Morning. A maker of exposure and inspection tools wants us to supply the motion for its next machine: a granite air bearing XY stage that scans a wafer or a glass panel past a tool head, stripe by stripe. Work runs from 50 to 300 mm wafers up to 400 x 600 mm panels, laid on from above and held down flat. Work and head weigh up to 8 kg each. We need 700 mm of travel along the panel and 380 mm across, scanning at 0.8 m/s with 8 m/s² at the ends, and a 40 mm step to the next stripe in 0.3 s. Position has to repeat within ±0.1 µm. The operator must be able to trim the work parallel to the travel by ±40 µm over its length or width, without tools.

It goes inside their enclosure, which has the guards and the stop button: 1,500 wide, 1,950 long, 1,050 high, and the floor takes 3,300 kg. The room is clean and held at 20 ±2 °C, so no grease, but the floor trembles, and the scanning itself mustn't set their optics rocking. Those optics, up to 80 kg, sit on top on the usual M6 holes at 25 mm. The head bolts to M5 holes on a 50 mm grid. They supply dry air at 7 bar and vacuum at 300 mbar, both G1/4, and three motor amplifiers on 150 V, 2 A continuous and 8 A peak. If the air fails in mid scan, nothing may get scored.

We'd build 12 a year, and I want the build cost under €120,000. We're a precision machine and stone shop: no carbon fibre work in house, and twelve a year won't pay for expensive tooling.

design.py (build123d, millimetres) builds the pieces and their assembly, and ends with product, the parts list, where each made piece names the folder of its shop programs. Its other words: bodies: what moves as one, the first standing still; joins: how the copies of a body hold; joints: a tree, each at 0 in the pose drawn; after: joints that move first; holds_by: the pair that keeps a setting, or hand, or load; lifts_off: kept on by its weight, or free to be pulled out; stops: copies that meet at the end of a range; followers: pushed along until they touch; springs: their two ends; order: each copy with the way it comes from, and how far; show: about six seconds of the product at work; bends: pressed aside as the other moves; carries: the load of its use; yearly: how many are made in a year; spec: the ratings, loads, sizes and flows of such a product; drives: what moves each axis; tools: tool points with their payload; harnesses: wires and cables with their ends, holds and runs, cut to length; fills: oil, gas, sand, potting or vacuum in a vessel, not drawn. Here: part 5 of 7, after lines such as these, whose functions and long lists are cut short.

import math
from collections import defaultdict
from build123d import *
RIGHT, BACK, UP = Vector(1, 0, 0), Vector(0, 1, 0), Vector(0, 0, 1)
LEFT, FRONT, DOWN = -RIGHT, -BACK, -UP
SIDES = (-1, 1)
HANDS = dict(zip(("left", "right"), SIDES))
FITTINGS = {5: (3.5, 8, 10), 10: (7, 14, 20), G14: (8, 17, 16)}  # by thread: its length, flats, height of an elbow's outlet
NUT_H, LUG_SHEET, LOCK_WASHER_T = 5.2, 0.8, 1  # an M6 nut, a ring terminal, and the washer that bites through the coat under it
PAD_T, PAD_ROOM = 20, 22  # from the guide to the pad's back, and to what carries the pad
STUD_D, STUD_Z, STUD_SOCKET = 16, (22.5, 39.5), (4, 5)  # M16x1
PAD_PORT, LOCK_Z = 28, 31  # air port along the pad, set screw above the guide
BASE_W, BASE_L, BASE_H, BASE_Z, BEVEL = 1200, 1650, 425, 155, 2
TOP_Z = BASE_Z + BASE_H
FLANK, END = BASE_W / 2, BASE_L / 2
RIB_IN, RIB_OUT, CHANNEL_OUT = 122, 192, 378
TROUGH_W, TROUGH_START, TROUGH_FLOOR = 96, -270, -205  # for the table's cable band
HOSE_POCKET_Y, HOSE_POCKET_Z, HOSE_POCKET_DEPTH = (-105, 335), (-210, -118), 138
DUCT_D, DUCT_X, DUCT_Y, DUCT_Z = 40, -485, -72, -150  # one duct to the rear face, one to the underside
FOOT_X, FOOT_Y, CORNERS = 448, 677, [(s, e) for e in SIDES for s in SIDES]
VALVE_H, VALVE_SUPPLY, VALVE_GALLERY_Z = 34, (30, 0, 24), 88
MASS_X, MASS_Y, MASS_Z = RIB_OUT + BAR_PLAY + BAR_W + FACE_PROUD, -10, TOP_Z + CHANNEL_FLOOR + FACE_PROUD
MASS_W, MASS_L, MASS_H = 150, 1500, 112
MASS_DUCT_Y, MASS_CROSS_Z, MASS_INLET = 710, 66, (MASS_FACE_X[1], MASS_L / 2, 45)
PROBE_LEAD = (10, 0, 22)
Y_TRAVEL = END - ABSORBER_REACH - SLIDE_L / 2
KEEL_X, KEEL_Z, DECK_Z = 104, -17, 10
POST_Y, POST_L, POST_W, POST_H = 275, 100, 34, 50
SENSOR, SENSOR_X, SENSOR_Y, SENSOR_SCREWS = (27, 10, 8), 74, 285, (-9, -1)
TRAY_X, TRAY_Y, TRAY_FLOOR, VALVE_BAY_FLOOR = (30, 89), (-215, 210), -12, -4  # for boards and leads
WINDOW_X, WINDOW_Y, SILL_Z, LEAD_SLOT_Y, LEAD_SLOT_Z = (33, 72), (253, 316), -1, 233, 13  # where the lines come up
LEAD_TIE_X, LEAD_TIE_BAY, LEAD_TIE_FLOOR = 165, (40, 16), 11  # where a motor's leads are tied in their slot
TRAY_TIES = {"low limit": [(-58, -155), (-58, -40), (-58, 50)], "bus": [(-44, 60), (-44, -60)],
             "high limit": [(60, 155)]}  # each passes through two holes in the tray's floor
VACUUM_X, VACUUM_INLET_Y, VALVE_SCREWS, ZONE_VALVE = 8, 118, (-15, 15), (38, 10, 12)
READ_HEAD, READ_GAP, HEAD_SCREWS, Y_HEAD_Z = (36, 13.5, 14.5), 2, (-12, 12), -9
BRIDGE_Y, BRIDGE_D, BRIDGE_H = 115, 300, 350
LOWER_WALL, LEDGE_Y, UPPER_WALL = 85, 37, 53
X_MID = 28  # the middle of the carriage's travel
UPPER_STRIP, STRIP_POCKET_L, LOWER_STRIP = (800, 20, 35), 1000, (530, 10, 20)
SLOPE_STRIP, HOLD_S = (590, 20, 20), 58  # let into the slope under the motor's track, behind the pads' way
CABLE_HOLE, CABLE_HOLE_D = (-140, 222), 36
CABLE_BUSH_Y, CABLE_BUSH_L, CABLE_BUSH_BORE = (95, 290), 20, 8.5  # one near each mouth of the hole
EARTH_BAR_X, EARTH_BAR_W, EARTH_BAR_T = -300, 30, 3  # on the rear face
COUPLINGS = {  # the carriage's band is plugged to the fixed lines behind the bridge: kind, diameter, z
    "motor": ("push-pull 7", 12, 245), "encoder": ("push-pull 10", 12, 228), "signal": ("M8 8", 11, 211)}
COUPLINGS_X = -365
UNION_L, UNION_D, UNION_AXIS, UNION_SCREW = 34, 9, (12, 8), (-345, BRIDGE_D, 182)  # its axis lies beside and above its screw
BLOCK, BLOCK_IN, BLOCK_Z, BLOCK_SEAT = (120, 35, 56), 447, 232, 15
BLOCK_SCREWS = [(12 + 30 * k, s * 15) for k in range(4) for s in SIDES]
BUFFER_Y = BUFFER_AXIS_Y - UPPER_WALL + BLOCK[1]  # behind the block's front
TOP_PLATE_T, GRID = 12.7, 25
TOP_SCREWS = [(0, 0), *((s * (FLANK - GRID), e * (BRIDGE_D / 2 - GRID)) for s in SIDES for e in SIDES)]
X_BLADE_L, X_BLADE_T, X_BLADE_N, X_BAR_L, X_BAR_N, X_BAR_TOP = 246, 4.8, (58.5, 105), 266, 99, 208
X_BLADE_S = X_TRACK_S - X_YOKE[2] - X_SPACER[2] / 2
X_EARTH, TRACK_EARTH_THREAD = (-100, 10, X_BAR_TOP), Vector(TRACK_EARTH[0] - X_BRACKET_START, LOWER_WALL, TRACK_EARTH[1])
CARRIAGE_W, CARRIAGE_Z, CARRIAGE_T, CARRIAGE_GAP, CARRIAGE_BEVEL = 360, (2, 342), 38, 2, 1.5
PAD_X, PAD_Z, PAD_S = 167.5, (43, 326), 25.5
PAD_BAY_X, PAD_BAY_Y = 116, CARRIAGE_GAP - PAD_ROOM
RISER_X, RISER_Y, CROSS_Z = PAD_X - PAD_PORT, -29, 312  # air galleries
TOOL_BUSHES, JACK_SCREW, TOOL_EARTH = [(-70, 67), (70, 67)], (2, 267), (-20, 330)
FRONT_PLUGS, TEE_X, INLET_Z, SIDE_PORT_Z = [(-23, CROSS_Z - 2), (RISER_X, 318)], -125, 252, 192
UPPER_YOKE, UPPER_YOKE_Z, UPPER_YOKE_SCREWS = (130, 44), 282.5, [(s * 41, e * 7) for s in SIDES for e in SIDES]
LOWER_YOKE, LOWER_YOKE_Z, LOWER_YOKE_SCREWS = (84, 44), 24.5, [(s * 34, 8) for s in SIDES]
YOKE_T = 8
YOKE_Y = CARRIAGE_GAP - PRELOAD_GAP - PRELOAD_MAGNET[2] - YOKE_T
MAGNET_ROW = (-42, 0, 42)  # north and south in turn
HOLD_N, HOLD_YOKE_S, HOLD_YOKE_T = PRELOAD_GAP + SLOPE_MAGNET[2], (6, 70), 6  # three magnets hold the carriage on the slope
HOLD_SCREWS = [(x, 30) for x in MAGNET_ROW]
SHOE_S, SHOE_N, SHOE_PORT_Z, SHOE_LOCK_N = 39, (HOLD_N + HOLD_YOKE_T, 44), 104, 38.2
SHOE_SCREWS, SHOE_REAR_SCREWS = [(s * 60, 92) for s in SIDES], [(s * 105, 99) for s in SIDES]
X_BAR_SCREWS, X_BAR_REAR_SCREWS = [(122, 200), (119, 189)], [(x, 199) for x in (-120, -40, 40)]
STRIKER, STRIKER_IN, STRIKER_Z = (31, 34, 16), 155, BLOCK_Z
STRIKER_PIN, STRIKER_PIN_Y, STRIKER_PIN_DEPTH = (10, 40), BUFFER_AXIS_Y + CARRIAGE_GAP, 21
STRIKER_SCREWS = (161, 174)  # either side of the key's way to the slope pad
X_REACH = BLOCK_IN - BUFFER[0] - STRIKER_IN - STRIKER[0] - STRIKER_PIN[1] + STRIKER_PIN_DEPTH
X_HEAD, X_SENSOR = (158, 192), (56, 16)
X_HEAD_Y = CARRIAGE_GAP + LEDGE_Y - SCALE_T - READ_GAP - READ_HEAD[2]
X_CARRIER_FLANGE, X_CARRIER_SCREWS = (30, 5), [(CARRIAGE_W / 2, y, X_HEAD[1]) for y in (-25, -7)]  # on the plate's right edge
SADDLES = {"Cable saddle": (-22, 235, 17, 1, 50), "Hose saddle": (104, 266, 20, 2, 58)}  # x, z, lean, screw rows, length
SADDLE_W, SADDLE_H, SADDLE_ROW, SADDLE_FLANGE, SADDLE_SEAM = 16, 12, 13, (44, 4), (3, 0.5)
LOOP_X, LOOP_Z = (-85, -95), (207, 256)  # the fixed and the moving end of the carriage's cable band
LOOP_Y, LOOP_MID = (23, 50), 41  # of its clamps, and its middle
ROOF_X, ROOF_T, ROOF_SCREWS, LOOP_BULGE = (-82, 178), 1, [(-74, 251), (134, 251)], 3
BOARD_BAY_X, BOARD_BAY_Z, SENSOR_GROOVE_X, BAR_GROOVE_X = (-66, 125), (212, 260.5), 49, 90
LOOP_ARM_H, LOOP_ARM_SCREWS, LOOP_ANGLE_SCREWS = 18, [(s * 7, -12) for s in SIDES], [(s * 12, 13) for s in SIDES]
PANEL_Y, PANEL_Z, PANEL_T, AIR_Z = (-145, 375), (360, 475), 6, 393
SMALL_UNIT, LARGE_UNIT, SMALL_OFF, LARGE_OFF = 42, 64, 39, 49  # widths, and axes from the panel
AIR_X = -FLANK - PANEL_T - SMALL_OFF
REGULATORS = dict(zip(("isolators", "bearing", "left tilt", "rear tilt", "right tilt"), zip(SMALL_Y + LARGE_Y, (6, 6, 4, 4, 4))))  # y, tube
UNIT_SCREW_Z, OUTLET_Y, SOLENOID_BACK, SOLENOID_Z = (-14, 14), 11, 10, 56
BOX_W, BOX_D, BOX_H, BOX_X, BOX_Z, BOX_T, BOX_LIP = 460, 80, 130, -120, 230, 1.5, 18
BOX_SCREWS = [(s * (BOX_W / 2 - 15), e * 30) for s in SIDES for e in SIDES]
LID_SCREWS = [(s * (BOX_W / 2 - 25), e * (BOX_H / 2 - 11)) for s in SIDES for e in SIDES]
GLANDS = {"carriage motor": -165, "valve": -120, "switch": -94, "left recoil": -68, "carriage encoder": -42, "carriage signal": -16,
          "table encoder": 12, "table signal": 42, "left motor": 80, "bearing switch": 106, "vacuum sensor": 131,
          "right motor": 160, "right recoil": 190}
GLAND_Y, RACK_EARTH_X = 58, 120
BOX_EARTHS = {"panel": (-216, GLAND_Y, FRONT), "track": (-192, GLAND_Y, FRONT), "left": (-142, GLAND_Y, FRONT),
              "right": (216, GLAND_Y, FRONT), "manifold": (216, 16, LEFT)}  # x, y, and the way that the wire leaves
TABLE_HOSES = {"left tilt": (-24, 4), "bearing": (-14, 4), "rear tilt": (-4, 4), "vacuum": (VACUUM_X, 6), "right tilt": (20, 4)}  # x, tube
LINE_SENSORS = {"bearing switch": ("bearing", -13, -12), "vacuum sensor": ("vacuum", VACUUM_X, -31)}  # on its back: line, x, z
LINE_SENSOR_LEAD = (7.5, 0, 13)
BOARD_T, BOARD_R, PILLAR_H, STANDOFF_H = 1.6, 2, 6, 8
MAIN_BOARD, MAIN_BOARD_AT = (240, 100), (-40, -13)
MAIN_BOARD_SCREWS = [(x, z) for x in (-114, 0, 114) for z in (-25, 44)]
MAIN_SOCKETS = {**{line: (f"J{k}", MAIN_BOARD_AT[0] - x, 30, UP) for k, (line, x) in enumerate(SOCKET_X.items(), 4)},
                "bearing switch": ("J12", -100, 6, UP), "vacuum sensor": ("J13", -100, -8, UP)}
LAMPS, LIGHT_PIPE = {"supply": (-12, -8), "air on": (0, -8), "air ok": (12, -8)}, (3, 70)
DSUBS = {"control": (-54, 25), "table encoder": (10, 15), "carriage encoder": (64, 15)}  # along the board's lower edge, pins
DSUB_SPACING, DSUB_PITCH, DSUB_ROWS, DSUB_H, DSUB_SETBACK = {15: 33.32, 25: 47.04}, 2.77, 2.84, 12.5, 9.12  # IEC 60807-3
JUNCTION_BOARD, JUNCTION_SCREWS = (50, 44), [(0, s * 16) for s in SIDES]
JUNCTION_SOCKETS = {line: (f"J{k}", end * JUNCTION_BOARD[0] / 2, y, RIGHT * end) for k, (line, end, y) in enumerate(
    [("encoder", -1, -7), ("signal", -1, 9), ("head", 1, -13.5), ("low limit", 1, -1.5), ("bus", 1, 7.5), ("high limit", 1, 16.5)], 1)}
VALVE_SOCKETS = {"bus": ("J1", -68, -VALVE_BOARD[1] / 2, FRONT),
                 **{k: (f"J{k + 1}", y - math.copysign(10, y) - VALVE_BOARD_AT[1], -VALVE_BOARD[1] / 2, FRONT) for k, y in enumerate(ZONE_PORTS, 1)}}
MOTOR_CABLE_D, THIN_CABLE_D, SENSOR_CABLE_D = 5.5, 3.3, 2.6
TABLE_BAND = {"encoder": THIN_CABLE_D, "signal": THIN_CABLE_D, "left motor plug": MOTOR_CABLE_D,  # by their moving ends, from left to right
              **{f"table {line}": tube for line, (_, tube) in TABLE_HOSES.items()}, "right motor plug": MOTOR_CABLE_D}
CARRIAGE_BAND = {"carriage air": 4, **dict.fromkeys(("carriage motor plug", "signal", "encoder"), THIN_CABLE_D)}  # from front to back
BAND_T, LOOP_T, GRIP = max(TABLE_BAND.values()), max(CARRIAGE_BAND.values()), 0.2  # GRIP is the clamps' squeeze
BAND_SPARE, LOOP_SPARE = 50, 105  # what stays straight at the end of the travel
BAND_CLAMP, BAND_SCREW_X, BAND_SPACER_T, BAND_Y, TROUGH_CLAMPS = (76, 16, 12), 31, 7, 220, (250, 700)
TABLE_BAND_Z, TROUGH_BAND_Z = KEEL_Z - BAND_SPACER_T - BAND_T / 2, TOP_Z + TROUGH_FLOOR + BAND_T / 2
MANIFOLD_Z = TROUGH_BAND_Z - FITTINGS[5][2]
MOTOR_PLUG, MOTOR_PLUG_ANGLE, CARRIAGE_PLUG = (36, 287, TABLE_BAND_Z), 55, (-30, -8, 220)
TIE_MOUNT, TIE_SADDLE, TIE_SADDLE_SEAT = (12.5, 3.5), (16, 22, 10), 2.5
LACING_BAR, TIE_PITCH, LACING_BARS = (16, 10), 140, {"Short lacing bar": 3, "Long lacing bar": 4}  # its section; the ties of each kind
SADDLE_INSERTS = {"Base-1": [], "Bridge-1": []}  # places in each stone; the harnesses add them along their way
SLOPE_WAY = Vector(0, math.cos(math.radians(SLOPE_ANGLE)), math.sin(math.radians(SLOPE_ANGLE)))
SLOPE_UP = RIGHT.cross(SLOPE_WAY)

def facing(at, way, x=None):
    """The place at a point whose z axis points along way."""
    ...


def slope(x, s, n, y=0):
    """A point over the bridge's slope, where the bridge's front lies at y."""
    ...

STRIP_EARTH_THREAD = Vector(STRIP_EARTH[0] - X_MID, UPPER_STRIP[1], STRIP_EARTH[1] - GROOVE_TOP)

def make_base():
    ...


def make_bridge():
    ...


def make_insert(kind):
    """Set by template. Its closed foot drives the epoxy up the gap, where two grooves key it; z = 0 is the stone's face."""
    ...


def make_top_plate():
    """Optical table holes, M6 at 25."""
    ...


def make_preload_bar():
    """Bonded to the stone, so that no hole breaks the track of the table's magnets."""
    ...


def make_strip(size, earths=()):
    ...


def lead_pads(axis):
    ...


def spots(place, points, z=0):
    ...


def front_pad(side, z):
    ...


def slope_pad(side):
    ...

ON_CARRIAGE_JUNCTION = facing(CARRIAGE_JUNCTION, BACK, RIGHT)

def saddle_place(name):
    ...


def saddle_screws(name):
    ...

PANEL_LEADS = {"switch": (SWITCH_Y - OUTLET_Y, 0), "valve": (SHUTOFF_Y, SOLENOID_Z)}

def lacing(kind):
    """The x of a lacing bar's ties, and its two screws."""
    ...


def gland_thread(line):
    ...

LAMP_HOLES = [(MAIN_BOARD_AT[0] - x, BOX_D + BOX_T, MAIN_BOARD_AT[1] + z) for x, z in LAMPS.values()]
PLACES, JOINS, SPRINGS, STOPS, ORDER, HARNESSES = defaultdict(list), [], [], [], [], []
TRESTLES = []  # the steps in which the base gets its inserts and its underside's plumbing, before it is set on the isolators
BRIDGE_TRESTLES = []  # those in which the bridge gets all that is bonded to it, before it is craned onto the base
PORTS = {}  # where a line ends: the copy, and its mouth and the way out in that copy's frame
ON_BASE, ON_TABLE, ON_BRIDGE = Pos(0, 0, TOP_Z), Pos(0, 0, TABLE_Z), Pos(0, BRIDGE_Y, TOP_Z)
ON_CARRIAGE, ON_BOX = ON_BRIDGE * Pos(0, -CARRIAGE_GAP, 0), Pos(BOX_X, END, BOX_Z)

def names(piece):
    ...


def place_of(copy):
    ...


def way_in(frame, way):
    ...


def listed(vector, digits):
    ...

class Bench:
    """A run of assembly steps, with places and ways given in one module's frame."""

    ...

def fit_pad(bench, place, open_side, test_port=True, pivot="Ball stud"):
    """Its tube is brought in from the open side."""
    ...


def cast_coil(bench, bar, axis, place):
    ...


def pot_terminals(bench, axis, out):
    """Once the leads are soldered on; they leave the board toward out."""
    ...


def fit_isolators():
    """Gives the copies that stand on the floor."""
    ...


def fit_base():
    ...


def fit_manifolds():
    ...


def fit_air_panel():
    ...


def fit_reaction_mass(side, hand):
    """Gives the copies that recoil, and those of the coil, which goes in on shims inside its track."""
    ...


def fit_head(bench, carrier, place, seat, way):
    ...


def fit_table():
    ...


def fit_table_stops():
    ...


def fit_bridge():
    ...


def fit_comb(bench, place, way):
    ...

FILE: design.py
def fit_carriage():
    def front(points, sunk=0):
        return [(x, sunk - CARRIAGE_T, z) for x, z in points]

    bench = Bench(ON_CARRIAGE)
    plate = bench.one("Carriage plate")
    bench.stand("Tool bush", front(TOOL_BUSHES, 8), FRONT, join=(plate, "press"))
    bench.screw("Set screw M5x5", [(s * RISER_X, RISER_Y, CARRIAGE_Z[1] - 0.5) for s in SIDES], UP)
    bench.screw("Set screw M8x6", front(FRONT_PLUGS), FRONT)
    bench.stand("Strip sensor", [(s * X_SENSOR[0], -SENSOR[2], X_SENSOR[1]) for s in SIDES], BACK, x=DOWN)
    bench.screw("Cap screw M3x10", [(s * X_SENSOR[0], -3.5, X_SENSOR[1] - u) for s in SIDES for u in SENSOR_SCREWS], BACK)
    bench.board("Junction board", ON_CARRIAGE_JUNCTION, JUNCTION_SCREWS)
    wire_carriage_sensors(bench)
    upper, = bench.stand("Upper magnet yoke", [(0, YOKE_Y, UPPER_YOKE_Z)], BACK, x=LEFT)
    bench.screw("Cap screw M5x25", front([(x, UPPER_YOKE_Z + z) for x, z in UPPER_YOKE_SCREWS], 8), FRONT)
    bench.screw("Set screw M10x25", [(JACK_SCREW[0], YOKE_Y - 25, JACK_SCREW[1])], FRONT)
    lower, = bench.stand("Lower magnet yoke", [(0, YOKE_Y, LOWER_YOKE_Z)], BACK, x=LEFT)
    bench.screw("Countersunk screw M5x16", [(x, YOKE_Y + YOKE_T, LOWER_YOKE_Z + z) for x, z in LOWER_YOKE_SCREWS], BACK)
    for yoke, points in ((upper, [(x, UPPER_YOKE_Z + e * 8.5) for x in MAGNET_ROW for e in SIDES]), (lower, [(s * 21, 11) for s in SIDES])):
        bench.stand("Preload magnet", [(x, YOKE_Y + YOKE_T, z) for x, z in points], BACK, 20, (yoke, "glue"), RIGHT)
    shoe = Bench(ON_CARRIAGE)
    shoe.one("Shoe bar")
    under = facing(slope(0, 0, HOLD_N, CARRIAGE_GAP), SLOPE_UP, RIGHT)
    yoke = shoe.one("Slope magnet yoke", under, -SLOPE_UP)
    shoe.screw("Countersunk screw M5x16", spots(under, HOLD_SCREWS), -SLOPE_UP)
    shoe.stand("Slope magnet", spots(under, [(x, HOLD_S) for x in MAGNET_ROW]), -SLOPE_UP, 20, (yoke, "glue"), RIGHT)
    for side in SIDES:
        fit_pad(shoe, slope_pad(side), SLOPE_WAY)
        for z, way in zip(PAD_Z, (DOWN, UP)):
            fit_pad(bench, front_pad(side, z), way, test_port=way == UP)
    bench.stand("O-ring 4x1.5", [(s * RISER_X, -0.6, SHOE_PORT_Z) for s in SIDES], BACK)
    bench.bring("shoe", shoe, BACK, 40)
    bench.screw("Black cap screw M6x40", front(SHOE_SCREWS, 10), FRONT, 20)
    bench.screw("Cap screw M6x30", [(x, 18, z) for x, z in SHOE_REAR_SCREWS], BACK, 20)
    for side in SIDES:
        lock, out = STUD_D / 2 + 4, RIGHT * side
        for z, way in zip(PAD_Z, (DOWN, UP)):
            bench.screw("Set screw M4x4", [Vector(side * PAD_X, CARRIAGE_GAP - LOCK_Z, z) + way * lock], way, 35)
        bench.screw("Set screw M4x4", [slope(side * (PAD_X + lock), PAD_S, SHOE_LOCK_N, CARRIAGE_GAP)], out)
        bench.screw("Set screw M5x5", [(side * (CARRIAGE_W / 2 - 0.5), RISER_Y, CROSS_Z)], out)
        stop = Bench(ON_CARRIAGE * facing((side * STRIKER_IN, 0, STRIKER_Z), UP * side, out))
        striker = stop.one("Striker")
        stop.stand("Striker pin", [(STRIKER[0] - STRIKER_PIN_DEPTH, STRIKER_PIN_Y, 0)], RIGHT, join=(striker, "glue"))
        bench.bring(f"pin in {striker}", stop, BACK, 60)
    bench.screw("Plated cap screw M3x40", front([(s * x, STRIKER_Z) for s in SIDES for x in STRIKER_SCREWS], 3), FRONT)
    coil = Bench(ON_CARRIAGE)
    blade = facing(slope(0, X_BLADE_S + X_BLADE_T / 2, X_BLADE_N[0], CARRIAGE_GAP), -SLOPE_WAY, RIGHT)
    cast_coil(coil, coil.one("Carriage coil bar"), "Carriage", blade)
    coil.earth_screw("carriage coil earth", X_EARTH, UP, RIGHT)
    bench.bring("carriage coil", coil, BACK, 60)
    bench.screw("Cap screw M5x40", front(X_BAR_SCREWS, 6), FRONT)
    bench.screw("Cap screw M5x25", [(x, 16, z) for x, z in X_BAR_REAR_SCREWS], BACK, 20)
    fit_head(bench, "Carriage head carrier", Pos(CARRIAGE_W / 2, 0, X_HEAD[1]), facing((X_HEAD[0], X_HEAD_Y, X_HEAD[1]), BACK, RIGHT), RIGHT)
    bench.screw("Black cap screw M4x12", [(x + X_CARRIER_FLANGE[1], y, z) for x, y, z in X_CARRIER_SCREWS], RIGHT)
    bench.fitting("carriage air", 4, (-RISER_X, 0, INLET_Z), BACK)
    wire_carriage(bench)
    pot_terminals(bench, "Carriage", UP)
    band = start_loop(bench)
    loop = Pos(LOOP_X[1], CARRIAGE_GAP, LOOP_Z[1])
    bench.one("Loop arm", loop, BACK)
    bench.screw("Cap screw M4x20", [(LOOP_X[1] + x, 12, LOOP_Z[1] + z) for x, z in LOOP_ARM_SCREWS], BACK, 40)
    fit_comb(bench, loop, UP)
    bench.one("Loop roof", way=BACK)
    bench.screw("Button screw M4x8", [(x, ROOF_T, z) for x, z in ROOF_SCREWS], BACK)
    bench.stand("Test port elbow", [(-CARRIAGE_W / 2, RISER_Y, SIDE_PORT_Z)], LEFT, x=UP)
    bench.stand("Tool air tee", front([(TEE_X, CROSS_Z)]), FRONT, x=RIGHT)
    # The tee's collet holds the plug, and lets it go by hand
    bench.stand("Blanking plug", [(TEE_X + 5, -CARRIAGE_T - FITTINGS[5][2], CROSS_Z)], RIGHT, join=("Tool air tee-1", "press"))
    bench.screw("Button screw M6x8", front([TOOL_EARTH]), FRONT)
    for name in SADDLES:
        bench.one(name, saddle_place(name), FRONT)
        bench.screw("Black cap screw M3x10", spots(saddle_place(name), saddle_screws(name), SADDLE_FLANGE[1]), FRONT)
    Bench(ON_CARRIAGE, ORDER).bring("carriage", bench, RIGHT, 850)
    finish_loop(band)
    return bench.copies


def close_bridge():
    for side, striker in zip(SIDES, names("Striker pin")):
        stop = Bench(ON_BRIDGE * facing((X_MID + side * BLOCK_IN, UPPER_WALL - BLOCK[1], BLOCK_Z), UP * side, RIGHT * side))
        name = stop.one("Stop block")
        stop.one("Buffer nut", facing((4, BUFFER_Y, 0), RIGHT, UP), FRONT)
        buffer = stop.one("Ring buffer", facing((0, BUFFER_Y, 0), UP, LEFT), LEFT)
        site = Bench(stop.frame, ORDER)
        site.bring(f"buffer on {name}", stop, FRONT, 70)
        site.screw("Black cap screw M8x35", [(x, BLOCK_SEAT, z) for x, z in BLOCK_SCREWS], FRONT, 40)
        STOPS.append({"joint": "x axis", "at": X_MID + side * X_REACH, "between": [striker, buffer]})
    top = Bench(ON_BRIDGE * Pos(0, BRIDGE_D / 2, BRIDGE_H), ORDER)
    top.one("Top plate", way=UP)
    top.screw("Black cap screw M6x20", [(x, y, TOP_PLATE_T - 7.7) for x, y in TOP_SCREWS], UP)
    earth = Vector(EARTH_BAR_X, BRIDGE_D / 2 + EARTH_BAR_T, TOP_PLATE_T / 2)
    top.stand("Lock washer M4", [earth], BACK, 20)
    top.screw("Cap screw M4x12", [earth + BACK * LOCK_WASHER_T], BACK)


def fit_connector_box():
    bench, site = Bench(ON_BOX), Bench(ON_BOX, ORDER)
    box = bench.one("Connector box")
    posts = [Vector(MAIN_BOARD_AT[0] + x, 0, MAIN_BOARD_AT[1] + z) for x, z in MAIN_BOARD_SCREWS]
    bench.put("Standoff M3x8", [facing(post, BACK) for post in posts], FRONT, 20, (box, "press"))
    bench.stand("Clinch nut M4", [(x, BOX_D - BOX_T, z) for x, z in LID_SCREWS], FRONT, 10, (box, "press"))
    card = Bench(ON_BOX * facing((MAIN_BOARD_AT[0], STANDOFF_H, MAIN_BOARD_AT[1]), BACK, LEFT))
    board = card.one("Interface board")
    for x, pins in DSUBS.values():
        card.one(f"D-sub {pins}", facing((x, -MAIN_BOARD[1] / 2, BOARD_T + DSUB_H / 2), FRONT, RIGHT), UP, 20, (board, "solder"))
    bench.bring("interface board", card, UP, 9)
    bench.screw("Cap screw M3x6", [post + BACK * (STANDOFF_H + BOARD_T) for post in posts], BACK)
    top = Vector(0, GLAND_Y, BOX_H / 2)
    under = top + DOWN * BOX_H
    for line, x in GLANDS.items():
        m = gland_thread(line)
        PORTS[f"{line} gland"] = *bench.stand(f"Cable gland M{m}", [top + RIGHT * x], UP), UP * 8, DOWN
        bench.stand(f"Lock nut M{m}x1.5", [top + (x, 0, -BOX_T)], DOWN, 20)
        if "motor" in line:
            PORTS[f"{line} socket"] = *bench.stand("Motor socket", [under + RIGHT * x], DOWN), DOWN * 10, DOWN
            bench.stand("Lock nut M16x1.5", [under + (x, 0, BOX_T)], UP, 20)
    bench.stand("Clinch nut M4", [(x, y, top.Z - BOX_T) for x, y, _ in BOX_EARTHS.values()], DOWN, 10, (box, "press"))
    for line, (x, y, way) in BOX_EARTHS.items():
        bench.earth_screw(f"{line} earth", (x, y, top.Z), UP, way)
    bench.stand("Clinch nut M4", [under + (RACK_EARTH_X, 0, BOX_T)], UP, 10, (box, "press"))
    bench.earth_screw("rack earth", under + RIGHT * RACK_EARTH_X, DOWN, BACK)  # takes the rack's bonding strap
    site.bring("connector box", bench, BACK, 40)
    site.screw("Button screw M6x12", [(x, BOX_T, z) for x, z in BOX_SCREWS], BACK, 90)


def close_connector_box():
    bench, site = Bench(ON_BOX), Bench(ON_BOX, ORDER)
    bench.stand("Light pipe", LAMP_HOLES, BACK, LIGHT_PIPE[1] + 10, (bench.one("Box lid"), "press"))
    site.bring("box lid", bench, BACK, 100)
    site.stand("Lock washer M4", [(x, BOX_D + BOX_T, z) for x, z in LID_SCREWS], BACK, 20)  # they earth the lid through its coat
    site.screw("Button screw M4x8", [(x, BOX_D + BOX_T + LOCK_WASHER_T, z) for x, z in LID_SCREWS], BACK)


# ======== Wires and hoses

# The cores of each kind of line, from pin 1 on: net, colour, amps
MOTOR_CORES = [("U", "brown", 2), ("V", "black", 2), ("W", "grey", 2), ("T1", "white", 0.01), ("T2", "blue", 0.01),
               ("PE", "green-yellow", 0), ("PE", "clear", 0)]
ENCODER_CORES = [("UP", "brown", 0.1), ("UN", "white", 0.1), ("SIN_P", "yellow", 0.01), ("SIN_N", "green", 0.01), ("COS_P", "red", 0.01),
                 ("COS_N", "blue", 0.01), ("REF_P", "violet", 0.01), ("REF_N", "grey", 0.01), ("SCREEN", "clear", 0)]
BUS_CORES = [("+24V", "red", 0.3), ("GND", "blue", 0.3), ("BUS_A", "yellow", 0.05), ("BUS_B", "green", 0.05)]
SIGNAL_CORES = [*BUS_CORES, ("LOW_LIMIT", "black", 0.01), ("HIGH_LIMIT", "white", 0.01), ("SCREEN", "clear", 0)]
SOLENOID_CORES = [("+24V", "brown", 0.07), ("AIR_VALVE", "blue", 0.07)]
LINE_SENSOR_CORES = {"bearing switch": [("+24V", "brown", 0.03), ("GND", "blue", 0.02), ("AIR_OK", "black", 0.02)],
                     "vacuum sensor": [("+24V", "brown", 0.02), ("GND", "blue", 0.02), ("VACUUM", "black", 0.01)]}
SHARED_NETS = {"SCREEN", *(net for net, *_ in BUS_CORES)}
HOSE_BORES = {4: 2.5, 6: 4}
PLUG_REACH = {"Micro-Fit": 8, "ring": 11, "M17": 52, "push-pull": 34, "M8": 30}
THIN_CABLES = {"encoder": ("4x2x0.05 screened FEP chain cable", ENCODER_CORES), "signal": ("3x2x0.08 screened FEP chain cable", SIGNAL_CORES)}
LOOP_MOTOR_CABLE = "6x0.14 screened FEP chain cable 600 V"  # like the thin cables, of a kind that rolls on 5 diameters
EARTH_WIRE, EARTH_CORES = "1.5 mm2 flex", [("PE", "green-yellow", 0)]
LIMITS = dict(zip(("low limit", "high limit"), SIDES))


def sensor_cores(signal):
    return [("+24V", "brown", 0.03), ("GND", "blue", 0.02), (signal.upper().replace(" ", "_"), "black", 0.02)]


def recoil_cores(hand):
    return [*sensor_cores(f"{hand} recoil"), SIGNAL_CORES[-1]]


def valve_cores(zone):
    return [("+24V", "red", 0.02), (f"SET{zone}", "black", 0.02), (f"RESET{zone}", "white", 0.02),
            (f"HELD{zone}", "yellow", 0.01), ("GND", "blue", 0.01)]


def box_net(slide, net):
    """The name that a slide's net has on the interface board."""
    return net if net in SHARED_NETS else f"{slide.upper()}_{net}"


def set_insert(stone, place):
    """The insert of a saddle or a lacing bar goes in with the stone's other inserts."""
    SADDLE_INSERTS[stone].append(Plane(place_of(stone).inverse() * place))
    bench = Bench(place)
    bench.one("Insert M6", way=UP, travel=40, join=(stone, "glue"))
    steps = TRESTLES if stone == "Base-1" else BRIDGE_TRESTLES
    steps.insert([step.get("put") for step in steps].index([stone]) + 1, *bench.steps)


class Harness:
    """Ends, holds and points are given in the frame of the bench at hand; each run is cut to the smooth curve through them."""

    def __init__(self, name, bench):
        self.bench, self.marks = bench, {}
        self.words = {"name": name, "ends": {}, "holds": {}, "runs": [], "wires": [], "cables": []}

    def mark(self, name, frame, at, way, reach=0):
        at, way = (frame * Pos(at)).position, way_in(frame, way)
        self.marks[name] = at + way * reach, way
        return listed(at, 2), listed(way, 3)

    def end(self, name, on, by, at, out, frame=None, row=None, **more):
        frame = frame or self.bench.frame
        at, out = self.mark(name, frame, at, out, PLUG_REACH.get(by.split()[0], 0))
        self.words["ends"][name] = {"on": on, "by": by, "at": at, "out": out, **({"row": listed(way_in(frame, row), 3)} if row else {}), **more}
        return name

    def port(self, name, by="fitting", **more):
        copy, at, out = PORTS[name]
        return self.end(name, copy, by, at, out, place_of(copy), **more)

    def ring(self, name, m=4):
        return self.port(name, f"ring M{m}", row=UP)

    def lead(self, name, unit, at, out):
        return self.end(name, unit, "lead", at, out, place_of(unit), BACK)

    def plug(self, name, board, socket, **more):
        """JST PH from above, JST GH from the side."""
        ref, x, y, way = socket
        high, reach = (6, 2.4) if way == UP else (2.1, 3.5)
        self.words["ends"][name] = {"board": board, "ref": ref, "out": self.mark(name, place_of(board), (x, y, BOARD_T + high), way, reach)[1], **more}
        return name

    def hold(self, name, at, along, frame=None, **more):
        """The run passes it toward along. With no further word it is a loose breakout."""
        at, along = self.mark(name, frame or self.bench.frame, at, along)
        self.words["holds"][name] = {"at": at, "along": along, **more}
        return name

    def tie(self, on, point, out, along, bundle):
        """Ties a bundle of this diameter to the copy: to a saddle on an insert in stone, to a bonded mount on metal."""
        if on in SADDLE_INSERTS:
            set_insert(on, self.bench.frame * facing(point, out))
            mount, height = *self.bench.stand("Tie saddle", [point], out, 25, x=along), TIE_SADDLE[2]
            self.bench.screw("Button screw M6x12", [Vector(point) + out * TIE_SADDLE_SEAT], out, 20)
        else:
            mount, height = *self.bench.stand("Small tie mount", [point], out, 25, (on, "glue"), along), TIE_MOUNT[1]
        return self.hold(f"tie {len(self.words['holds']) + 1}", UP * (height + bundle / 2), RIGHT, place_of(mount), tie=mount)

    def tray_ties(self, line, bundle):
        """Gives the ties that hold a bundle of this diameter on the floor of the slide's tray, in the order of its run."""
        (_, first), *_ = TRAY_TIES[line]
        return [self.hold(f"tray tie {k}", (x, y, TRAY_FLOOR + bundle / 2), FRONT if first > 0 else BACK, tie="Table slide-1")
                for k, (x, y) in enumerate(TRAY_TIES[line], 1)]

    def lace(self, kind, point, out, along, bundle):
        """Screws a lacing bar to the base, and gives the ties that hold a bundle of this diameter along it."""
        place, (ties, screws), height = facing(point, out, along), lacing(kind), LACING_BAR[1]
        for x, y in screws:
            set_insert("Base-1", self.bench.frame * place * Pos(x, y))
        bar = self.bench.one(kind, place, out, 25)
        self.bench.screw("Countersunk screw M6x25", spots(place, screws, height), out)
        return [self.hold(f"tie {len(self.words['holds']) + 1}", (x, 0, height + bundle / 2), RIGHT, place_of(bar), tie=bar) for x in ties]

    def glue(self, on, at, along):
        return self.hold(f"glue {len(self.words['holds']) + 1}", at, along, by="glue", on=on)

    def into_box(self, line):
        """Gives a line's gland, and its end in the connector box."""
        gland, at, along = PORTS[f"{line} gland"]
        hold = self.hold(f"{line} gland", at, along, place_of(gland), by=gland)
        if "motor" in line:
            return hold, self.port(f"{line} socket", "solder", pitch=1.6)
        return hold, self.plug(f"{line} socket", "Interface board-1", MAIN_SOCKETS[line], fitted_in_place=True, keyed="by its gland")

    def run(self, start, *way, slack=0, **more):
        via, points = [start], []
        for item in way:
            if not isinstance(item, str):
                points.append((self.bench.frame * Pos(item)).position)
                continue
            (a, leaving), (b, arriving) = self.marks[via[-1]], self.marks[item]
            curve = Spline(a, *points, b, tangents=[leaving, -arriving if item in self.words["ends"] else arriving], tangent_scalars=[1.1, 1.1])
            count = min(round(curve.length / 15), 3 + 3 * len(points))
            via += [math.ceil(2 * curve.length - 0.1) / 2 + slack, *(listed(curve @ (k / count), 1) for k in range(1, count)), item]
            points = []
        self.words["runs"].append({"via": via, **more})
        return via[-1]

    def rolling_loop(self, fixed, moving, straights, bulge=0):
        """A flat band that leaves the fixed clamp backward, bends up by half a turn to bulge above the moving clamp, and comes back into it."""
        (a, away), (b, _) = self.marks[fixed], self.marks[moving]
        r = (b.Z - a.Z + bulge) / 2
        centre = (a + b + UP * bulge - away * straights) / 2
        bend = [centre + DOWN * r * math.cos(turn) - away * r * math.sin(turn) for turn in map(math.radians, range(0, 181, 45))]
        points = [(a + bend[0]) / 2, *bend, (b + bend[-1]) / 2]
        self.words["runs"].append({"via": [fixed, round(straights + math.pi * r), *(listed(point, 1) for point in points), moving], "cover": "bonded"})

    def hose(self, tube, start, end, colour="blue"):
        self.words["cables"].append({"kind": f"{colour} PU hose {tube}x{HOSE_BORES[tube]}", "d": tube, "from": start, "to": end})

    def cable(self, kind, d, start, end, cores, slide=None):
        """With a slide named, it starts on the interface board."""
        rows = [[f"{box_net(slide, net)}>{net}" if slide and net not in SHARED_NETS else net, str(pin), str(pin), colour, amps]
                for pin, (net, colour, amps) in enumerate(cores, 1)]
        self.words["cables"].append({"kind": kind, "d": d, "from": start, "to": end, "cores": rows})

    def wires(self, size, start, end, cores, first=1):
        for pin, (net, colour, amps) in enumerate(cores, first):
            ring = self.words["ends"][end].get("by", "").startswith("ring")
            self.words["wires"].append([net, f"{start}.{pin}", f"{end}.{1 if ring else pin}", f"{size} {colour}", amps])

    def side_by_side(self, band):
        """Puts the lines in the order of the clamps' steps."""
        self.words["cables"].sort(key=lambda line: list(band).index(line["to"]))

    def close_later(self, after, first):
        """All ends and holds but the first ones wait for a later step."""
        for name, words in {**self.words["ends"], **self.words["holds"]}.items():
            if name not in first:
                words["after"] = after

    def lay(self, after=None):
        HARNESSES.append({**{key: value for key, value in self.words.items() if value}, "after": after or self.bench.copies[-1]})


def sensor_lead(bench, slide, limit, sensor, board):
    lead = Harness(f"{slide} {limit}", bench)
    ends = lead.lead("sensor", sensor, (-SENSOR[0] / 2, 0, SENSOR[2] / 2), LEFT), lead.plug("plug", board, JUNCTION_SOCKETS[limit], keyed="by its tag")
    lead.cable("3x0.08 sensor cable", SENSOR_CABLE_D, *ends, sensor_cores(limit))
    return lead


def head_lead(bench, slide, head, board):
    lead = Harness(f"{slide} read head", bench)
    ends = lead.lead("head", head, (READ_HEAD[0] / 2, 0, 5), RIGHT), lead.plug("plug", board, JUNCTION_SOCKETS["head"], keyed="by its tag")
    lead.cable(THIN_CABLES["encoder"][0], THIN_CABLE_D, *ends, ENCODER_CORES)
    return lead


def motor_leads(bench, motor, axis, board, size, out, *plug):
    """From the plug pair at the end of a band to a coil's board and earth screw; plug is its place, way out and row."""
    leads, pads = Harness(f"{motor.capitalize()} motor leads", bench), lead_pads(axis)
    leads.end("plug", {"Table": "Table slide-1", "Carriage": "Carriage plate-1"}[axis], "Micro-Fit 2x4", *plug[:2], row=plug[2],
              mates=f"{axis} band.{motor} motor plug")
    middle = (sum(pads) / len(pads), 0, BOARD_T * (out == UP))
    leads.words["ends"]["coil"] = {"board": board, "ref": "J1", "out": leads.mark("coil", place_of(board), middle, out)[1]}
    leads.wires(size, "plug", "coil", MOTOR_CORES[:len(pads)])
    for pin, earth in enumerate((f"{motor} coil earth", "slide earth" if motor == "right" else f"{motor} coil earth"), len(pads) + 1):
        leads.wires(size, "plug", leads.ring(earth), EARTH_CORES, pin)
    return leads


def table_plug(side):
    """The mating plane of a table motor's plug pair, its way toward the motor, and its row."""
    (x, y, z), way = MOTOR_PLUG, BACK.rotate(Axis.Z, -side * MOTOR_PLUG_ANGLE)
    return (side * x, y, z), way, way.cross(UP)


def wire_table_sensors(bench):
    for (limit, s), sensor, post in zip(LIMITS.items(), names("Limit sensor"), ("Pad post-1", "Sprung pad post-2")):
        lead = sensor_lead(bench, "Table", limit, sensor, "Junction board-1")
        on_post = lead.tie(post, (s * (RIB_IN - PAD_ROOM - POST_W), s * 235, -45), LEFT * s, (0, -s, 1), SENSOR_CABLE_D)
        across = [(48, 104, -3), lead.tie("Table slide-1", (0, 90, VALVE_BAY_FLOOR), UP, LEFT, SENSOR_CABLE_D), (-31, 96, 0)] if s > 0 else []
        lead.run("sensor", (s * 66, s * 254, -69), on_post, (s * 60, s * 208, -21), (s * 60, s * 186, -11), *lead.tray_ties(limit, SENSOR_CABLE_D),
                 *across, "plug")
        lead.lay()
    lead = head_lead(bench, "Table", "Read head-1", "Junction board-1")
    lead.run("head", lead.glue("Table slide-1", (-100, 58, KEEL_Z - THIN_CABLE_D / 2 - 0.5), (2, 3, 0)), (-76, 84, -18), "plug")
    lead.lay()


def wire_table_motor(bench, hand, s):
    slide, bundle, z = "Table slide-1", 3.7, LEAD_SLOT_Z + 2
    leads = motor_leads(bench, hand, "Table", names("Table coil board")[s > 0], "AWG22 PTFE 600 V", DOWN * s, *table_plug(s))
    window = leads.run("plug", (s * 59, 293, -22), leads.tie(slide, (s * WINDOW_X[1], 282, -4), LEFT * s, (0, -1, 1), bundle))
    if "slide earth" in leads.marks:
        leads.run(window, (60, 262, 5), "slide earth")
    wing = leads.run(window, (s * 68, 256, 11), (s * 78, 237, z + 1), (s * 105, LEAD_SLOT_Y, z),
                     leads.tie(slide, (s * LEAD_TIE_X, LEAD_SLOT_Y, LEAD_TIE_FLOOR), UP, RIGHT * s, bundle))
    fork = leads.run(wing, (s * 185, LEAD_SLOT_Y, z), (s * 201, 230, 10), leads.hold("fork", (s * 207, 219, 1), (0, -1, -1)))
    leads.run(fork, (s * 211, 210, -8), (s * 216, 202, -7), "coil")
    earth = leads.run(fork, (s * 204, 199, -12), f"{hand} coil earth")
    leads.close_later(bench.copies[-1], ("coil", earth))
    leads.lay(PORTS[earth][0])

def wire_band(table):
    """Four cables and five hoses, bonded side by side; it rolls in the base's trough."""
    band, flat = Harness("Table band", table), {"row": list(RIGHT)}
    moving = band.hold("table clamp", (0, BAND_Y, TABLE_BAND_Z), BACK, by="Band clamp-1", **flat)
    fan = band.run(moving, band.hold("table fan", (0, BAND_Y + 14, TABLE_BAND_Z), BACK, **flat), cover="bonded")
    for line in TABLE_HOSES:
        band.run(fan, band.port(f"table {line}"))
    for hand, side in HANDS.items():
        at, way, row = table_plug(side)
        band.run(fan, band.end(f"{hand} motor plug", "Table slide-1", "Micro-Fit 2x4", at, -way, row=row,
                               mates=f"{hand.capitalize()} motor leads.plug"))
    sill = band.run(fan, (-12, 266, -22), (-38, 277, -13), (-54, 262, 3), band.tie("Table slide-1", (-56, 236, SILL_Z), UP, FRONT, 5.6))
    for line in THIN_CABLES:
        band.run(sill, band.plug(line, "Junction board-1", JUNCTION_SOCKETS[line], keyed="by its tag"))

    band.bench, z = Bench(Location(), ORDER), TROUGH_BAND_Z
    clamps = [band.hold(f"trough clamp {k}", (0, y, z), BACK, by=f"Band clamp-{k + 1}", **flat) for k, y in enumerate(TROUGH_CLAMPS, 1)]
    band.rolling_loop(clamps[0], moving, Y_TRAVEL + TROUGH_CLAMPS[0] - BAND_Y + BAND_SPARE)
    tapes = [band.hold(f"tape {k}", (0, y, z), BACK, by="tape", on="Base-1", **flat) for k, y in enumerate(range(*TROUGH_CLAMPS, 150)[1:], 1)]
    fan = band.run(clamps[0], *tapes, clamps[1], band.hold("rear fan", (0, TROUGH_CLAMPS[-1] + 20, z), BACK, **flat), cover="bonded")
    for line, (_, tube) in TABLE_HOSES.items():
        band.hose(tube, band.run(fan, band.port(f"{line} out")), f"table {line}")
    ties = {s: band.run(fan, band.tie("Base-1", (s * 36, END - 20, TOP_Z + TROUGH_FLOOR), UP, BACK, bundle))
            for s, bundle in zip(SIDES, (9, MOTOR_CABLE_D))}
    for hand, s in HANDS.items():
        socket = band.run(ties[s], (s * 39, 850, z + 8), (s * 40, 877, z - 8), (s * 40, 884, z - 40), *band.into_box(f"{hand} motor"))
        band.cable("6x0.34 screened FEP chain cable 600 V", MOTOR_CABLE_D, socket, f"{hand} motor plug", MOTOR_CORES)
    fork = band.run(ties[-1], band.tie("Manifold-1", (-60, 858, MANIFOLD_Z), UP, (-1, 1, 0), 5.6))
    for line, (kind, cores) in THIN_CABLES.items():
        x = BOX_X + GLANDS[f"table {line}"]
        band.cable(kind, THIN_CABLE_D, band.run(fork, (x, 883, z - 32), *band.into_box(f"table {line}")), line, cores, "table")
    band.side_by_side(TABLE_BAND)
    band.lay()


def wire_valve_bus(bench):
    """Long enough to be plugged while the chuck is held over the slide."""
    bus = Harness("Valve bus", bench)
    ends = bus.plug("slide", "Junction board-1", JUNCTION_SOCKETS["bus"]), bus.plug("chuck", "Valve board-1", VALVE_SOCKETS["bus"])
    tie = bus.run(ends[0], *bus.tray_ties("bus", 2), cover="twisted")
    bus.run(tie, (-46, -98, -6), (-32, -124, 0), (0, -122, 2), ends[1], slack=4, cover="twisted")
    bus.wires("AWG26 PTFE", *ends, BUS_CORES)
    bus.lay()


def wire_zone_valves(chuck):
    for zone, valve in enumerate(names("Zone valve"), 1):
        leads = Harness(f"Zone {zone} leads", chuck)
        ends = (leads.lead("valve", valve, (ZONE_VALVE[0] / 2, 0, 9), RIGHT),
                leads.plug("plug", "Valve board-1", VALVE_SOCKETS[zone], keyed="reaches only its own socket"))
        leads.run(*ends, slack=2)
        leads.wires("AWG28 flex", *ends, valve_cores(zone))
        leads.lay()


def wire_carriage_sensors(bench):
    plate = "Carriage plate-1"
    for (limit, s), sensor in zip(LIMITS.items(), names("Strip sensor")):
        lead, lane = sensor_lead(bench, "Carriage", limit, sensor, "Junction board-2"), BAR_GROOVE_X - 2.5 * s
        across = [(-38, -10, 136), lead.glue(plate, (20, PAD_BAY_Y + SENSOR_CABLE_D / 2, 144), RIGHT), (78, -14, 149)] if s < 0 else []
        last = lead.run("sensor", *(lead.glue(plate, (s * SENSOR_GROOVE_X, -6.5, z), UP) for z in (68, 112)), *across,
                        *(lead.glue(plate, (lane, -10.5, z), UP) for z in (174, 198)))
        lead.run(last, (lane - 1, -10.5, 212), "plug", slack=2)
        lead.lay()


def wire_carriage(bench):
    lead = head_lead(bench, "Carriage", "Read head-2", "Junction board-2")
    lead.run("head", (200, 20, 199), (206, 12, 216), (180, 5.5, 221), lead.tie("Carriage plate-1", (143, 0, 223), BACK, (-4, 0, 1), THIN_CABLE_D),
             (116, -1, 234), (90, -9, 246), "plug")
    lead.lay()
    leads = motor_leads(bench, "carriage", "Carriage", "Carriage coil board-1", "AWG24 PTFE 600 V", UP, CARRIAGE_PLUG, RIGHT, UP)
    tie = leads.run("plug", (-12, 2, 217), (-26, 13, 214), leads.tie("Carriage coil bar-1", (-55, 13, X_BAR_TOP), UP, LEFT, 3.2))
    leads.run(tie, "carriage coil earth")
    leads.run(tie, (-100, 17, 214), (-134, 11, 209), (-142, 4, 194), (-143, 9, 181), "coil")
    leads.lay()


def start_loop(carriage):
    """The carriage's end of its band: three cables and a hose, bonded side by side."""
    band, flat, clamp = Harness("Carriage band", carriage), {"row": list(BACK)}, Vector(LOOP_X[1], CARRIAGE_GAP + LOOP_MID, LOOP_Z[1] + LOOP_T / 2)
    fan = band.run(band.hold("carriage clamp", clamp, LEFT, by="Loop comb-2", **flat), band.hold("fan", clamp + LEFT * 18, LEFT, **flat), cover="bonded")
    band.run(fan, band.port("carriage air"))
    tie = band.run(fan, (-140, 27, 239), (-118, 8, 224), band.tie("Carriage plate-1", (-92, 0, 225), BACK, RIGHT, 7))
    band.run(tie, band.end("carriage motor plug", "Carriage plate-1", "Micro-Fit 2x4", CARRIAGE_PLUG, LEFT, row=UP, mates="Carriage motor leads.plug"))
    for line in ("encoder", "signal"):
        band.run(tie, band.plug(line, "Junction board-2", JUNCTION_SOCKETS[line], keyed="by its tag"))
    return band


def on_bridge(harness, x, z, along):
    return harness.tie("Bridge-1", (x, BRIDGE_D, z), BACK, along, 10)


def couplings(harness, other, out):
    """Gives a harness's halves of the plug pairs behind the bridge, and its end of the hose union."""
    # Each pair lies in a clip that is bonded to the stone and left undrawn
    ends = {line: harness.end(f"{line} coupling", "Bridge-1", kind, (COUPLINGS_X, BRIDGE_D + d / 2 + 0.5, z), out, row=UP,
                              mates=f"{other}.{line} coupling") for line, (kind, d, z) in COUPLINGS.items()}
    union = place_of("Hose union-1")
    way = way_in(union.inverse(), out)
    return {**ends, "air": harness.end("union", "Hose union-1", "fitting", way * UNION_L / 2 + (0, *UNION_AXIS), way, union)}


def wire_bridge(bench):
    """The carriage's fixed lines, in a braid from their sockets behind the bridge along the left shoulder to the box."""
    set_insert("Bridge-1", ON_BRIDGE * facing(UNION_SCREW, BACK))
    bench.stand("Hose union", [UNION_SCREW], BACK, x=LEFT)
    bench.screw("Button screw M6x12", [Vector(UNION_SCREW) + BACK * TIE_SADDLE_SEAT], BACK, 20)
    lines, lane = Harness("Bridge lines", bench), -400
    ends, gather = couplings(lines, "Carriage band", LEFT), on_bridge(lines, lane - 45, 165, DOWN)
    for line, end in ends.items():
        lines.run(end, *[(lane - 38, BRIDGE_D + 9, 226)] * (line == "motor"), gather)
    corner = lines.run(gather, on_bridge(lines, lane, 85, DOWN), cover="braid")
    lines.run(lines.ring("track stud", 6), corner)

    lines.bench = Bench(Location(), ORDER)
    fork = lines.run(corner, *lines.lace("Short lacing bar", (lane, 640, TOP_Z), UP, BACK, 10), (lane, END + 9, TOP_Z + 7),
                     on_rear(lines, lane, 500, DOWN, 10), (lane + 5, 840, 410), on_rear(lines, -360, 372, (5, 0, -2), 10), cover="braid")
    lines.wires(EARTH_WIRE, "track stud", lines.run(fork, (-328, 855, 346), (-313, 858, 310), lines.ring("track earth")), EARTH_CORES)
    lines.cable(LOOP_MOTOR_CABLE, THIN_CABLE_D, lines.run(fork, (-294, 876, 345), *lines.into_box("carriage motor")), ends["motor"], MOTOR_CORES)
    fork = lines.run(fork, on_rear(lines, -230, 366, RIGHT, 8), cover="braid")
    lines.hose(4, lines.run(fork, (-170, 855, 376), lines.port("carriage air out")), ends["air"])
    for line, (kind, cores) in THIN_CABLES.items():
        x = BOX_X + GLANDS[f"carriage {line}"]
        lines.cable(kind, THIN_CABLE_D, lines.run(fork, (x - 14, 874, 354), *lines.into_box(f"carriage {line}")), ends[line], cores, "carriage")
    lines.lay()


def finish_loop(band):
    """The band rolls in the bridge's upper groove. Its tail goes through the bridge plugs first, and comes off with the carriage."""
    on_carriage = list(band.marks)
    band.bench, flat, clamp = Bench(ON_BRIDGE, ORDER), {"row": list(BACK)}, Vector(LOOP_X[0], LOOP_MID, LOOP_Z[0] + LOOP_T / 2)
    fixed, (hole, high) = band.hold("bridge clamp", clamp, LEFT, by="Loop comb-1", **flat), CABLE_HOLE
    band.rolling_loop(fixed, "carriage clamp", X_MID + X_REACH + LOOP_X[1] - LOOP_X[0] + LOOP_SPARE, LOOP_BULGE)
    neck = band.run(fixed, band.hold("neck", clamp + LEFT * 24, LEFT, **flat), cover="bonded")
    for y in CABLE_BUSH_Y:
        band.bench.stand("Cable bush", [(hole, y - CABLE_BUSH_L / 2, high)], BACK, BRIDGE_D - y + CABLE_BUSH_L, ("Bridge-1", "press"), UP)
    bushes = [band.hold(bush, UP * CABLE_BUSH_L / 2, UP, place_of(bush), by=bush) for bush in names("Cable bush")]
    tie = band.run(neck, (hole + 9, 51, 214), *bushes, (hole - 9, 318, high), (hole - 35, 327, high), on_bridge(band, -245, high, LEFT), cover="braid")
    ends = {line: band.run(tie, end) for line, end in couplings(band, "Bridge lines", RIGHT).items()}
    band.cable(LOOP_MOTOR_CABLE, THIN_CABLE_D, ends["motor"], "carriage motor plug", MOTOR_CORES)
    band.hose(4, ends["air"], "carriage air")
    for line, (kind, cores) in THIN_CABLES.items():
        band.cable(kind, THIN_CABLE_D, ends[line], line, cores)
    band.side_by_side(CARRIAGE_BAND)
    band.close_later(band.bench.copies[-1], on_carriage)
    band.lay("Loop arm-1")


def on_rear(harness, x, z, along, bundle):
    return harness.tie("Base-1", (x, END, z), BACK, along, bundle)


def wire_reaction_mass(hand, s, sensor):
    """Its hose and earth wire arch over the anchor plate, where the sensor's cable joins them. Gives the tie mount that recoils."""
    line, bundle, x = Harness(f"{hand.capitalize()} mass lines", Bench(Location(), ORDER)), 7, s * (MASS_X + MASS_INLET[0])
    top = line.tie(f"Reaction mass {hand}-1", (x, MASS_Y + MASS_L / 2, MASS_Z + MASS_H - 8), BACK, UP, 6)
    line.run(line.port(f"{hand} mass air"), top)
    line.run(line.ring(f"{hand} mass earth"), top)
    foot = line.run(top, (x, 795, 622), (s * 355, 840, 560), on_rear(line, s * 358, 440, DOWN, bundle), cover="spiral")
    line.run(line.lead("sensor", sensor, PROBE_LEAD, RIGHT), (s * 340, 855, 488), foot)
    fork = line.run(foot, *(on_rear(line, along, 392, LEFT * s, bundle) for along in ((-268,) if s < 0 else (295, 150))), cover="spiral")
    line.hose(4, line.run(fork, line.port(f"{hand} air out")), f"{hand} mass air")
    x = BOX_X + BOX_EARTHS[hand][0]
    line.wires(EARTH_WIRE, f"{hand} mass earth", line.run(fork, (x + 12, 854, 365), (x, 858, 312), line.ring(f"{hand} earth")), EARTH_CORES)
    x = BOX_X + GLANDS[f"{hand} recoil"]
    inside = [(62, 862, 252), line.tie("Connector box-1", (15, END + BOX_T, 240), BACK, LEFT, THIN_CABLE_D),
              (-12, 848, 242), (-36, 872, 246)] if s > 0 else []
    gland, socket = line.into_box(f"{hand} recoil")
    line.run(fork, (x + s * 40, 862, 385), (x + s * 8, 880, 352), gland, *inside, socket)
    line.cable("3x0.14 screened cable", THIN_CABLE_D, socket, "sensor", recoil_cores(hand))
    line.lay()
    return line.bench.copies[:1]


def link_manifold():
    line = Harness("Reservoir hose", Bench(Location()))
    line.hose(6, "reserve", line.run(line.port("reserve"), (165, 858, 352), line.port("reservoir")))
    line.lay(PORTS["reservoir"][0])
    line = Harness("Manifold earth", Bench(Location()))
    line.wires(EARTH_WIRE, "manifold body", line.run(line.ring("manifold body"), line.ring("manifold earth")), EARTH_CORES)
    line.lay("@connector box")
    for sensor, way in zip(LINE_SENSORS, ([(-18, 880, 254), (-44, 866, 227)], [(4, 879, 246), (-36, 867, 213)])):
        line = Harness(f"{sensor.capitalize()} lead", Bench(Location()))
        gland, socket = line.into_box(sensor)
        line.run(line.lead("sensor", f"{sensor.capitalize()}-1", LINE_SENSOR_LEAD, RIGHT), gland, *way, socket)
        line.cable("3x0.14 cable", THIN_CABLE_D, socket, "sensor", LINE_SENSOR_CORES[sensor])
        line.lay("@connector box")


def wire_air_panel():
    """From the pocket behind the panel through the duct to the manifold and the box; slack lets the panel be plugged before it is screwed on."""
    lines, bundle, z = Harness("Panel lines", Bench(Location(), ORDER)), 12.5, TOP_Z + DUCT_Z
    gather = lines.tie("Base-1", (HOSE_POCKET_DEPTH - FLANK, 300, z), LEFT, BACK, bundle)
    floor = TOP_Z + HOSE_POCKET_Z[0] + 4  # the slack lies on the pocket's floor
    hoses = {line: regulator for line, regulator in REGULATORS.items() if line in TABLE_HOSES}
    for k, (line, (y, _)) in enumerate(hoses.items()):
        lines.run(lines.port(f"{line} regulator"), (-520 - 4 * k, y + OUTLET_Y, floor), (-478 - 3 * k, y + 70, floor + 4 * k), gather)
    for line, unit, x, way in (("switch", "Pressure switch-1", SMALL_OFF, [(-570, 212, 388), (-555, 175, 400), (-530, 185, 428), (-505, 245, 432)]),
                               ("valve", "Shut-off valve-1", SOLENOID_BACK, [(-590, 317, 449), (-530, 235, 450), (-490, 245, 448)])):
        y, high = PANEL_LEADS[line]
        lines.run(lines.end(line, unit, "screw", (AIR_X + x, y, AIR_Z + high), RIGHT, pitch=2.5), *way, gather)
    lines.run(lines.ring("air panel"), (-580, 225, 405), (-530, 205, floor), (-486, 245, 410), gather)
    fork = lines.run(gather, (DUCT_X, 400, z - 6), (DUCT_X, 600, z - 8), (DUCT_X, 800, z - 2), (DUCT_X + 14, 850, z - 22),
                     on_rear(lines, -420, 356, (1, 0, -0.7), bundle), cover="braid")
    lines.wires(EARTH_WIRE, "air panel", lines.run(fork, (-375, 842, 318), (-342, 850, 302), lines.ring("panel earth")), EARTH_CORES)
    fork = lines.run(fork, on_rear(lines, -320, 338, RIGHT, bundle), cover="braid")
    for line, kind, cores in (("valve", "2x0.14 cable", SOLENOID_CORES), ("switch", "3x0.14 cable", sensor_cores("supply ok"))):
        lines.cable(kind, THIN_CABLE_D, lines.run(fork, (BOX_X + GLANDS[line] - 14, 874, 342), *lines.into_box(line)), line, cores)
    fan = lines.run(fork, on_rear(lines, -245, 338, RIGHT, 11), cover="braid")
    for line, (_, tube) in hoses.items():
        lines.hose(tube, f"{line} regulator", lines.run(fan, lines.port(f"{line} in")))
    lines.lay()


def pipe_isolators():
    def hoses(name):
        return Harness(name, Bench(Location(), TRESTLES))

    def under(kind, x, y, along, bundle=6):
        return line.lace(f"{kind} lacing bar", (x, y, BASE_Z), DOWN, along, bundle)

    def valve(k):
        copy = f"Levelling valve-{k}"
        return line.end(f"valve {k}", copy, "fitting", VALVE_SUPPLY, RIGHT, place_of(copy))

    def finish():
        """The ends at the isolators are pushed in once the base stands on them."""
        line.close_later("@base", [name for name in line.marks if name.split()[0] not in ("valve", "isolator")])
        line.lay()

    def lay(start, *way):
        line.hose(6, start, line.run(start, *way), "grey")
        finish()

    line = hoses("Isolator feed")
    line.run(line.port("isolators regulator"), (-545, -76, 405), (-500, DUCT_Y, 432), (-473, DUCT_Y, 400), (DUCT_X - 6, DUCT_Y, 260),
             (DUCT_X - 4, DUCT_Y, 170), (-460, DUCT_Y, 142), line.port("isolators in"))
    line.hose(6, "isolators regulator", "isolators in", "grey")
    line.lay("@base")
    line = hoses("Front valve supplies")
    ties = under("Long", -182, -384, (3, -4, 0), 10)
    line.run(*ties)
    for k in (1, 2):
        line.run(line.port(f"branch {k}"), ties[0])
        line.hose(6, f"branch {k}", line.run(ties[-1], valve(k)), "grey")
    finish()
    line = hoses("Rear valve supply")
    lay(line.port("branch 3"), *under("Long", -208, 276, (3, 4, 0)), valve(3))
    line = hoses("Rear isolator link")
    lay(line.port("isolator 3"), *under("Short", 0, FOOT_Y + 50, RIGHT), line.port("isolator 4"))


# ======== The order of assembly

FEET = fit_isolators()
fit_base()
fit_manifolds()
fit_connector_box()
link_manifold()
KNOBS = fit_air_panel()
LEFT_MASS, LEFT_COIL = fit_reaction_mass(-1, "left")
RIGHT_MASS, RIGHT_COIL = fit_reaction_mass(1, "right")
TABLE = fit_table()
fit_table_stops()
fit_bridge()
CARRIAGE = fit_carriage()
close_bridge()
close_connector_box()


def copies(piece, shape):
    return [place * shape for place in PLACES[piece]]


if __name__ == "__main__":
    assembly = Compound(children=[
        *copies("Base", make_base()),  # Base
        *copies("Bridge", make_bridge()),  # Bridge
        *copies("Insert M6", make_insert("Insert M6")),  # Insert M6
        *copies("Insert M8", make_insert("Insert M8")),  # Insert M8
        *copies("Insert M12", make_insert("Insert M12")),  # Insert M12
        *copies("Bridge lifting insert", make_insert("Bridge lifting insert")),  # Bridge lifting insert
        *copies("Base lifting insert", make_insert("Base lifting insert")),  # Base lifting insert
        *copies("Top plate", make_top_plate()),  # Top plate
        *copies("Preload bar", make_preload_bar()),  # Preload bar
        *copies("Upper preload strip", make_strip(UPPER_STRIP, [STRIP_EARTH_THREAD])),  # Upper preload strip
        *copies("Lower preload strip", make_strip(LOWER_STRIP)),  # Lower preload strip
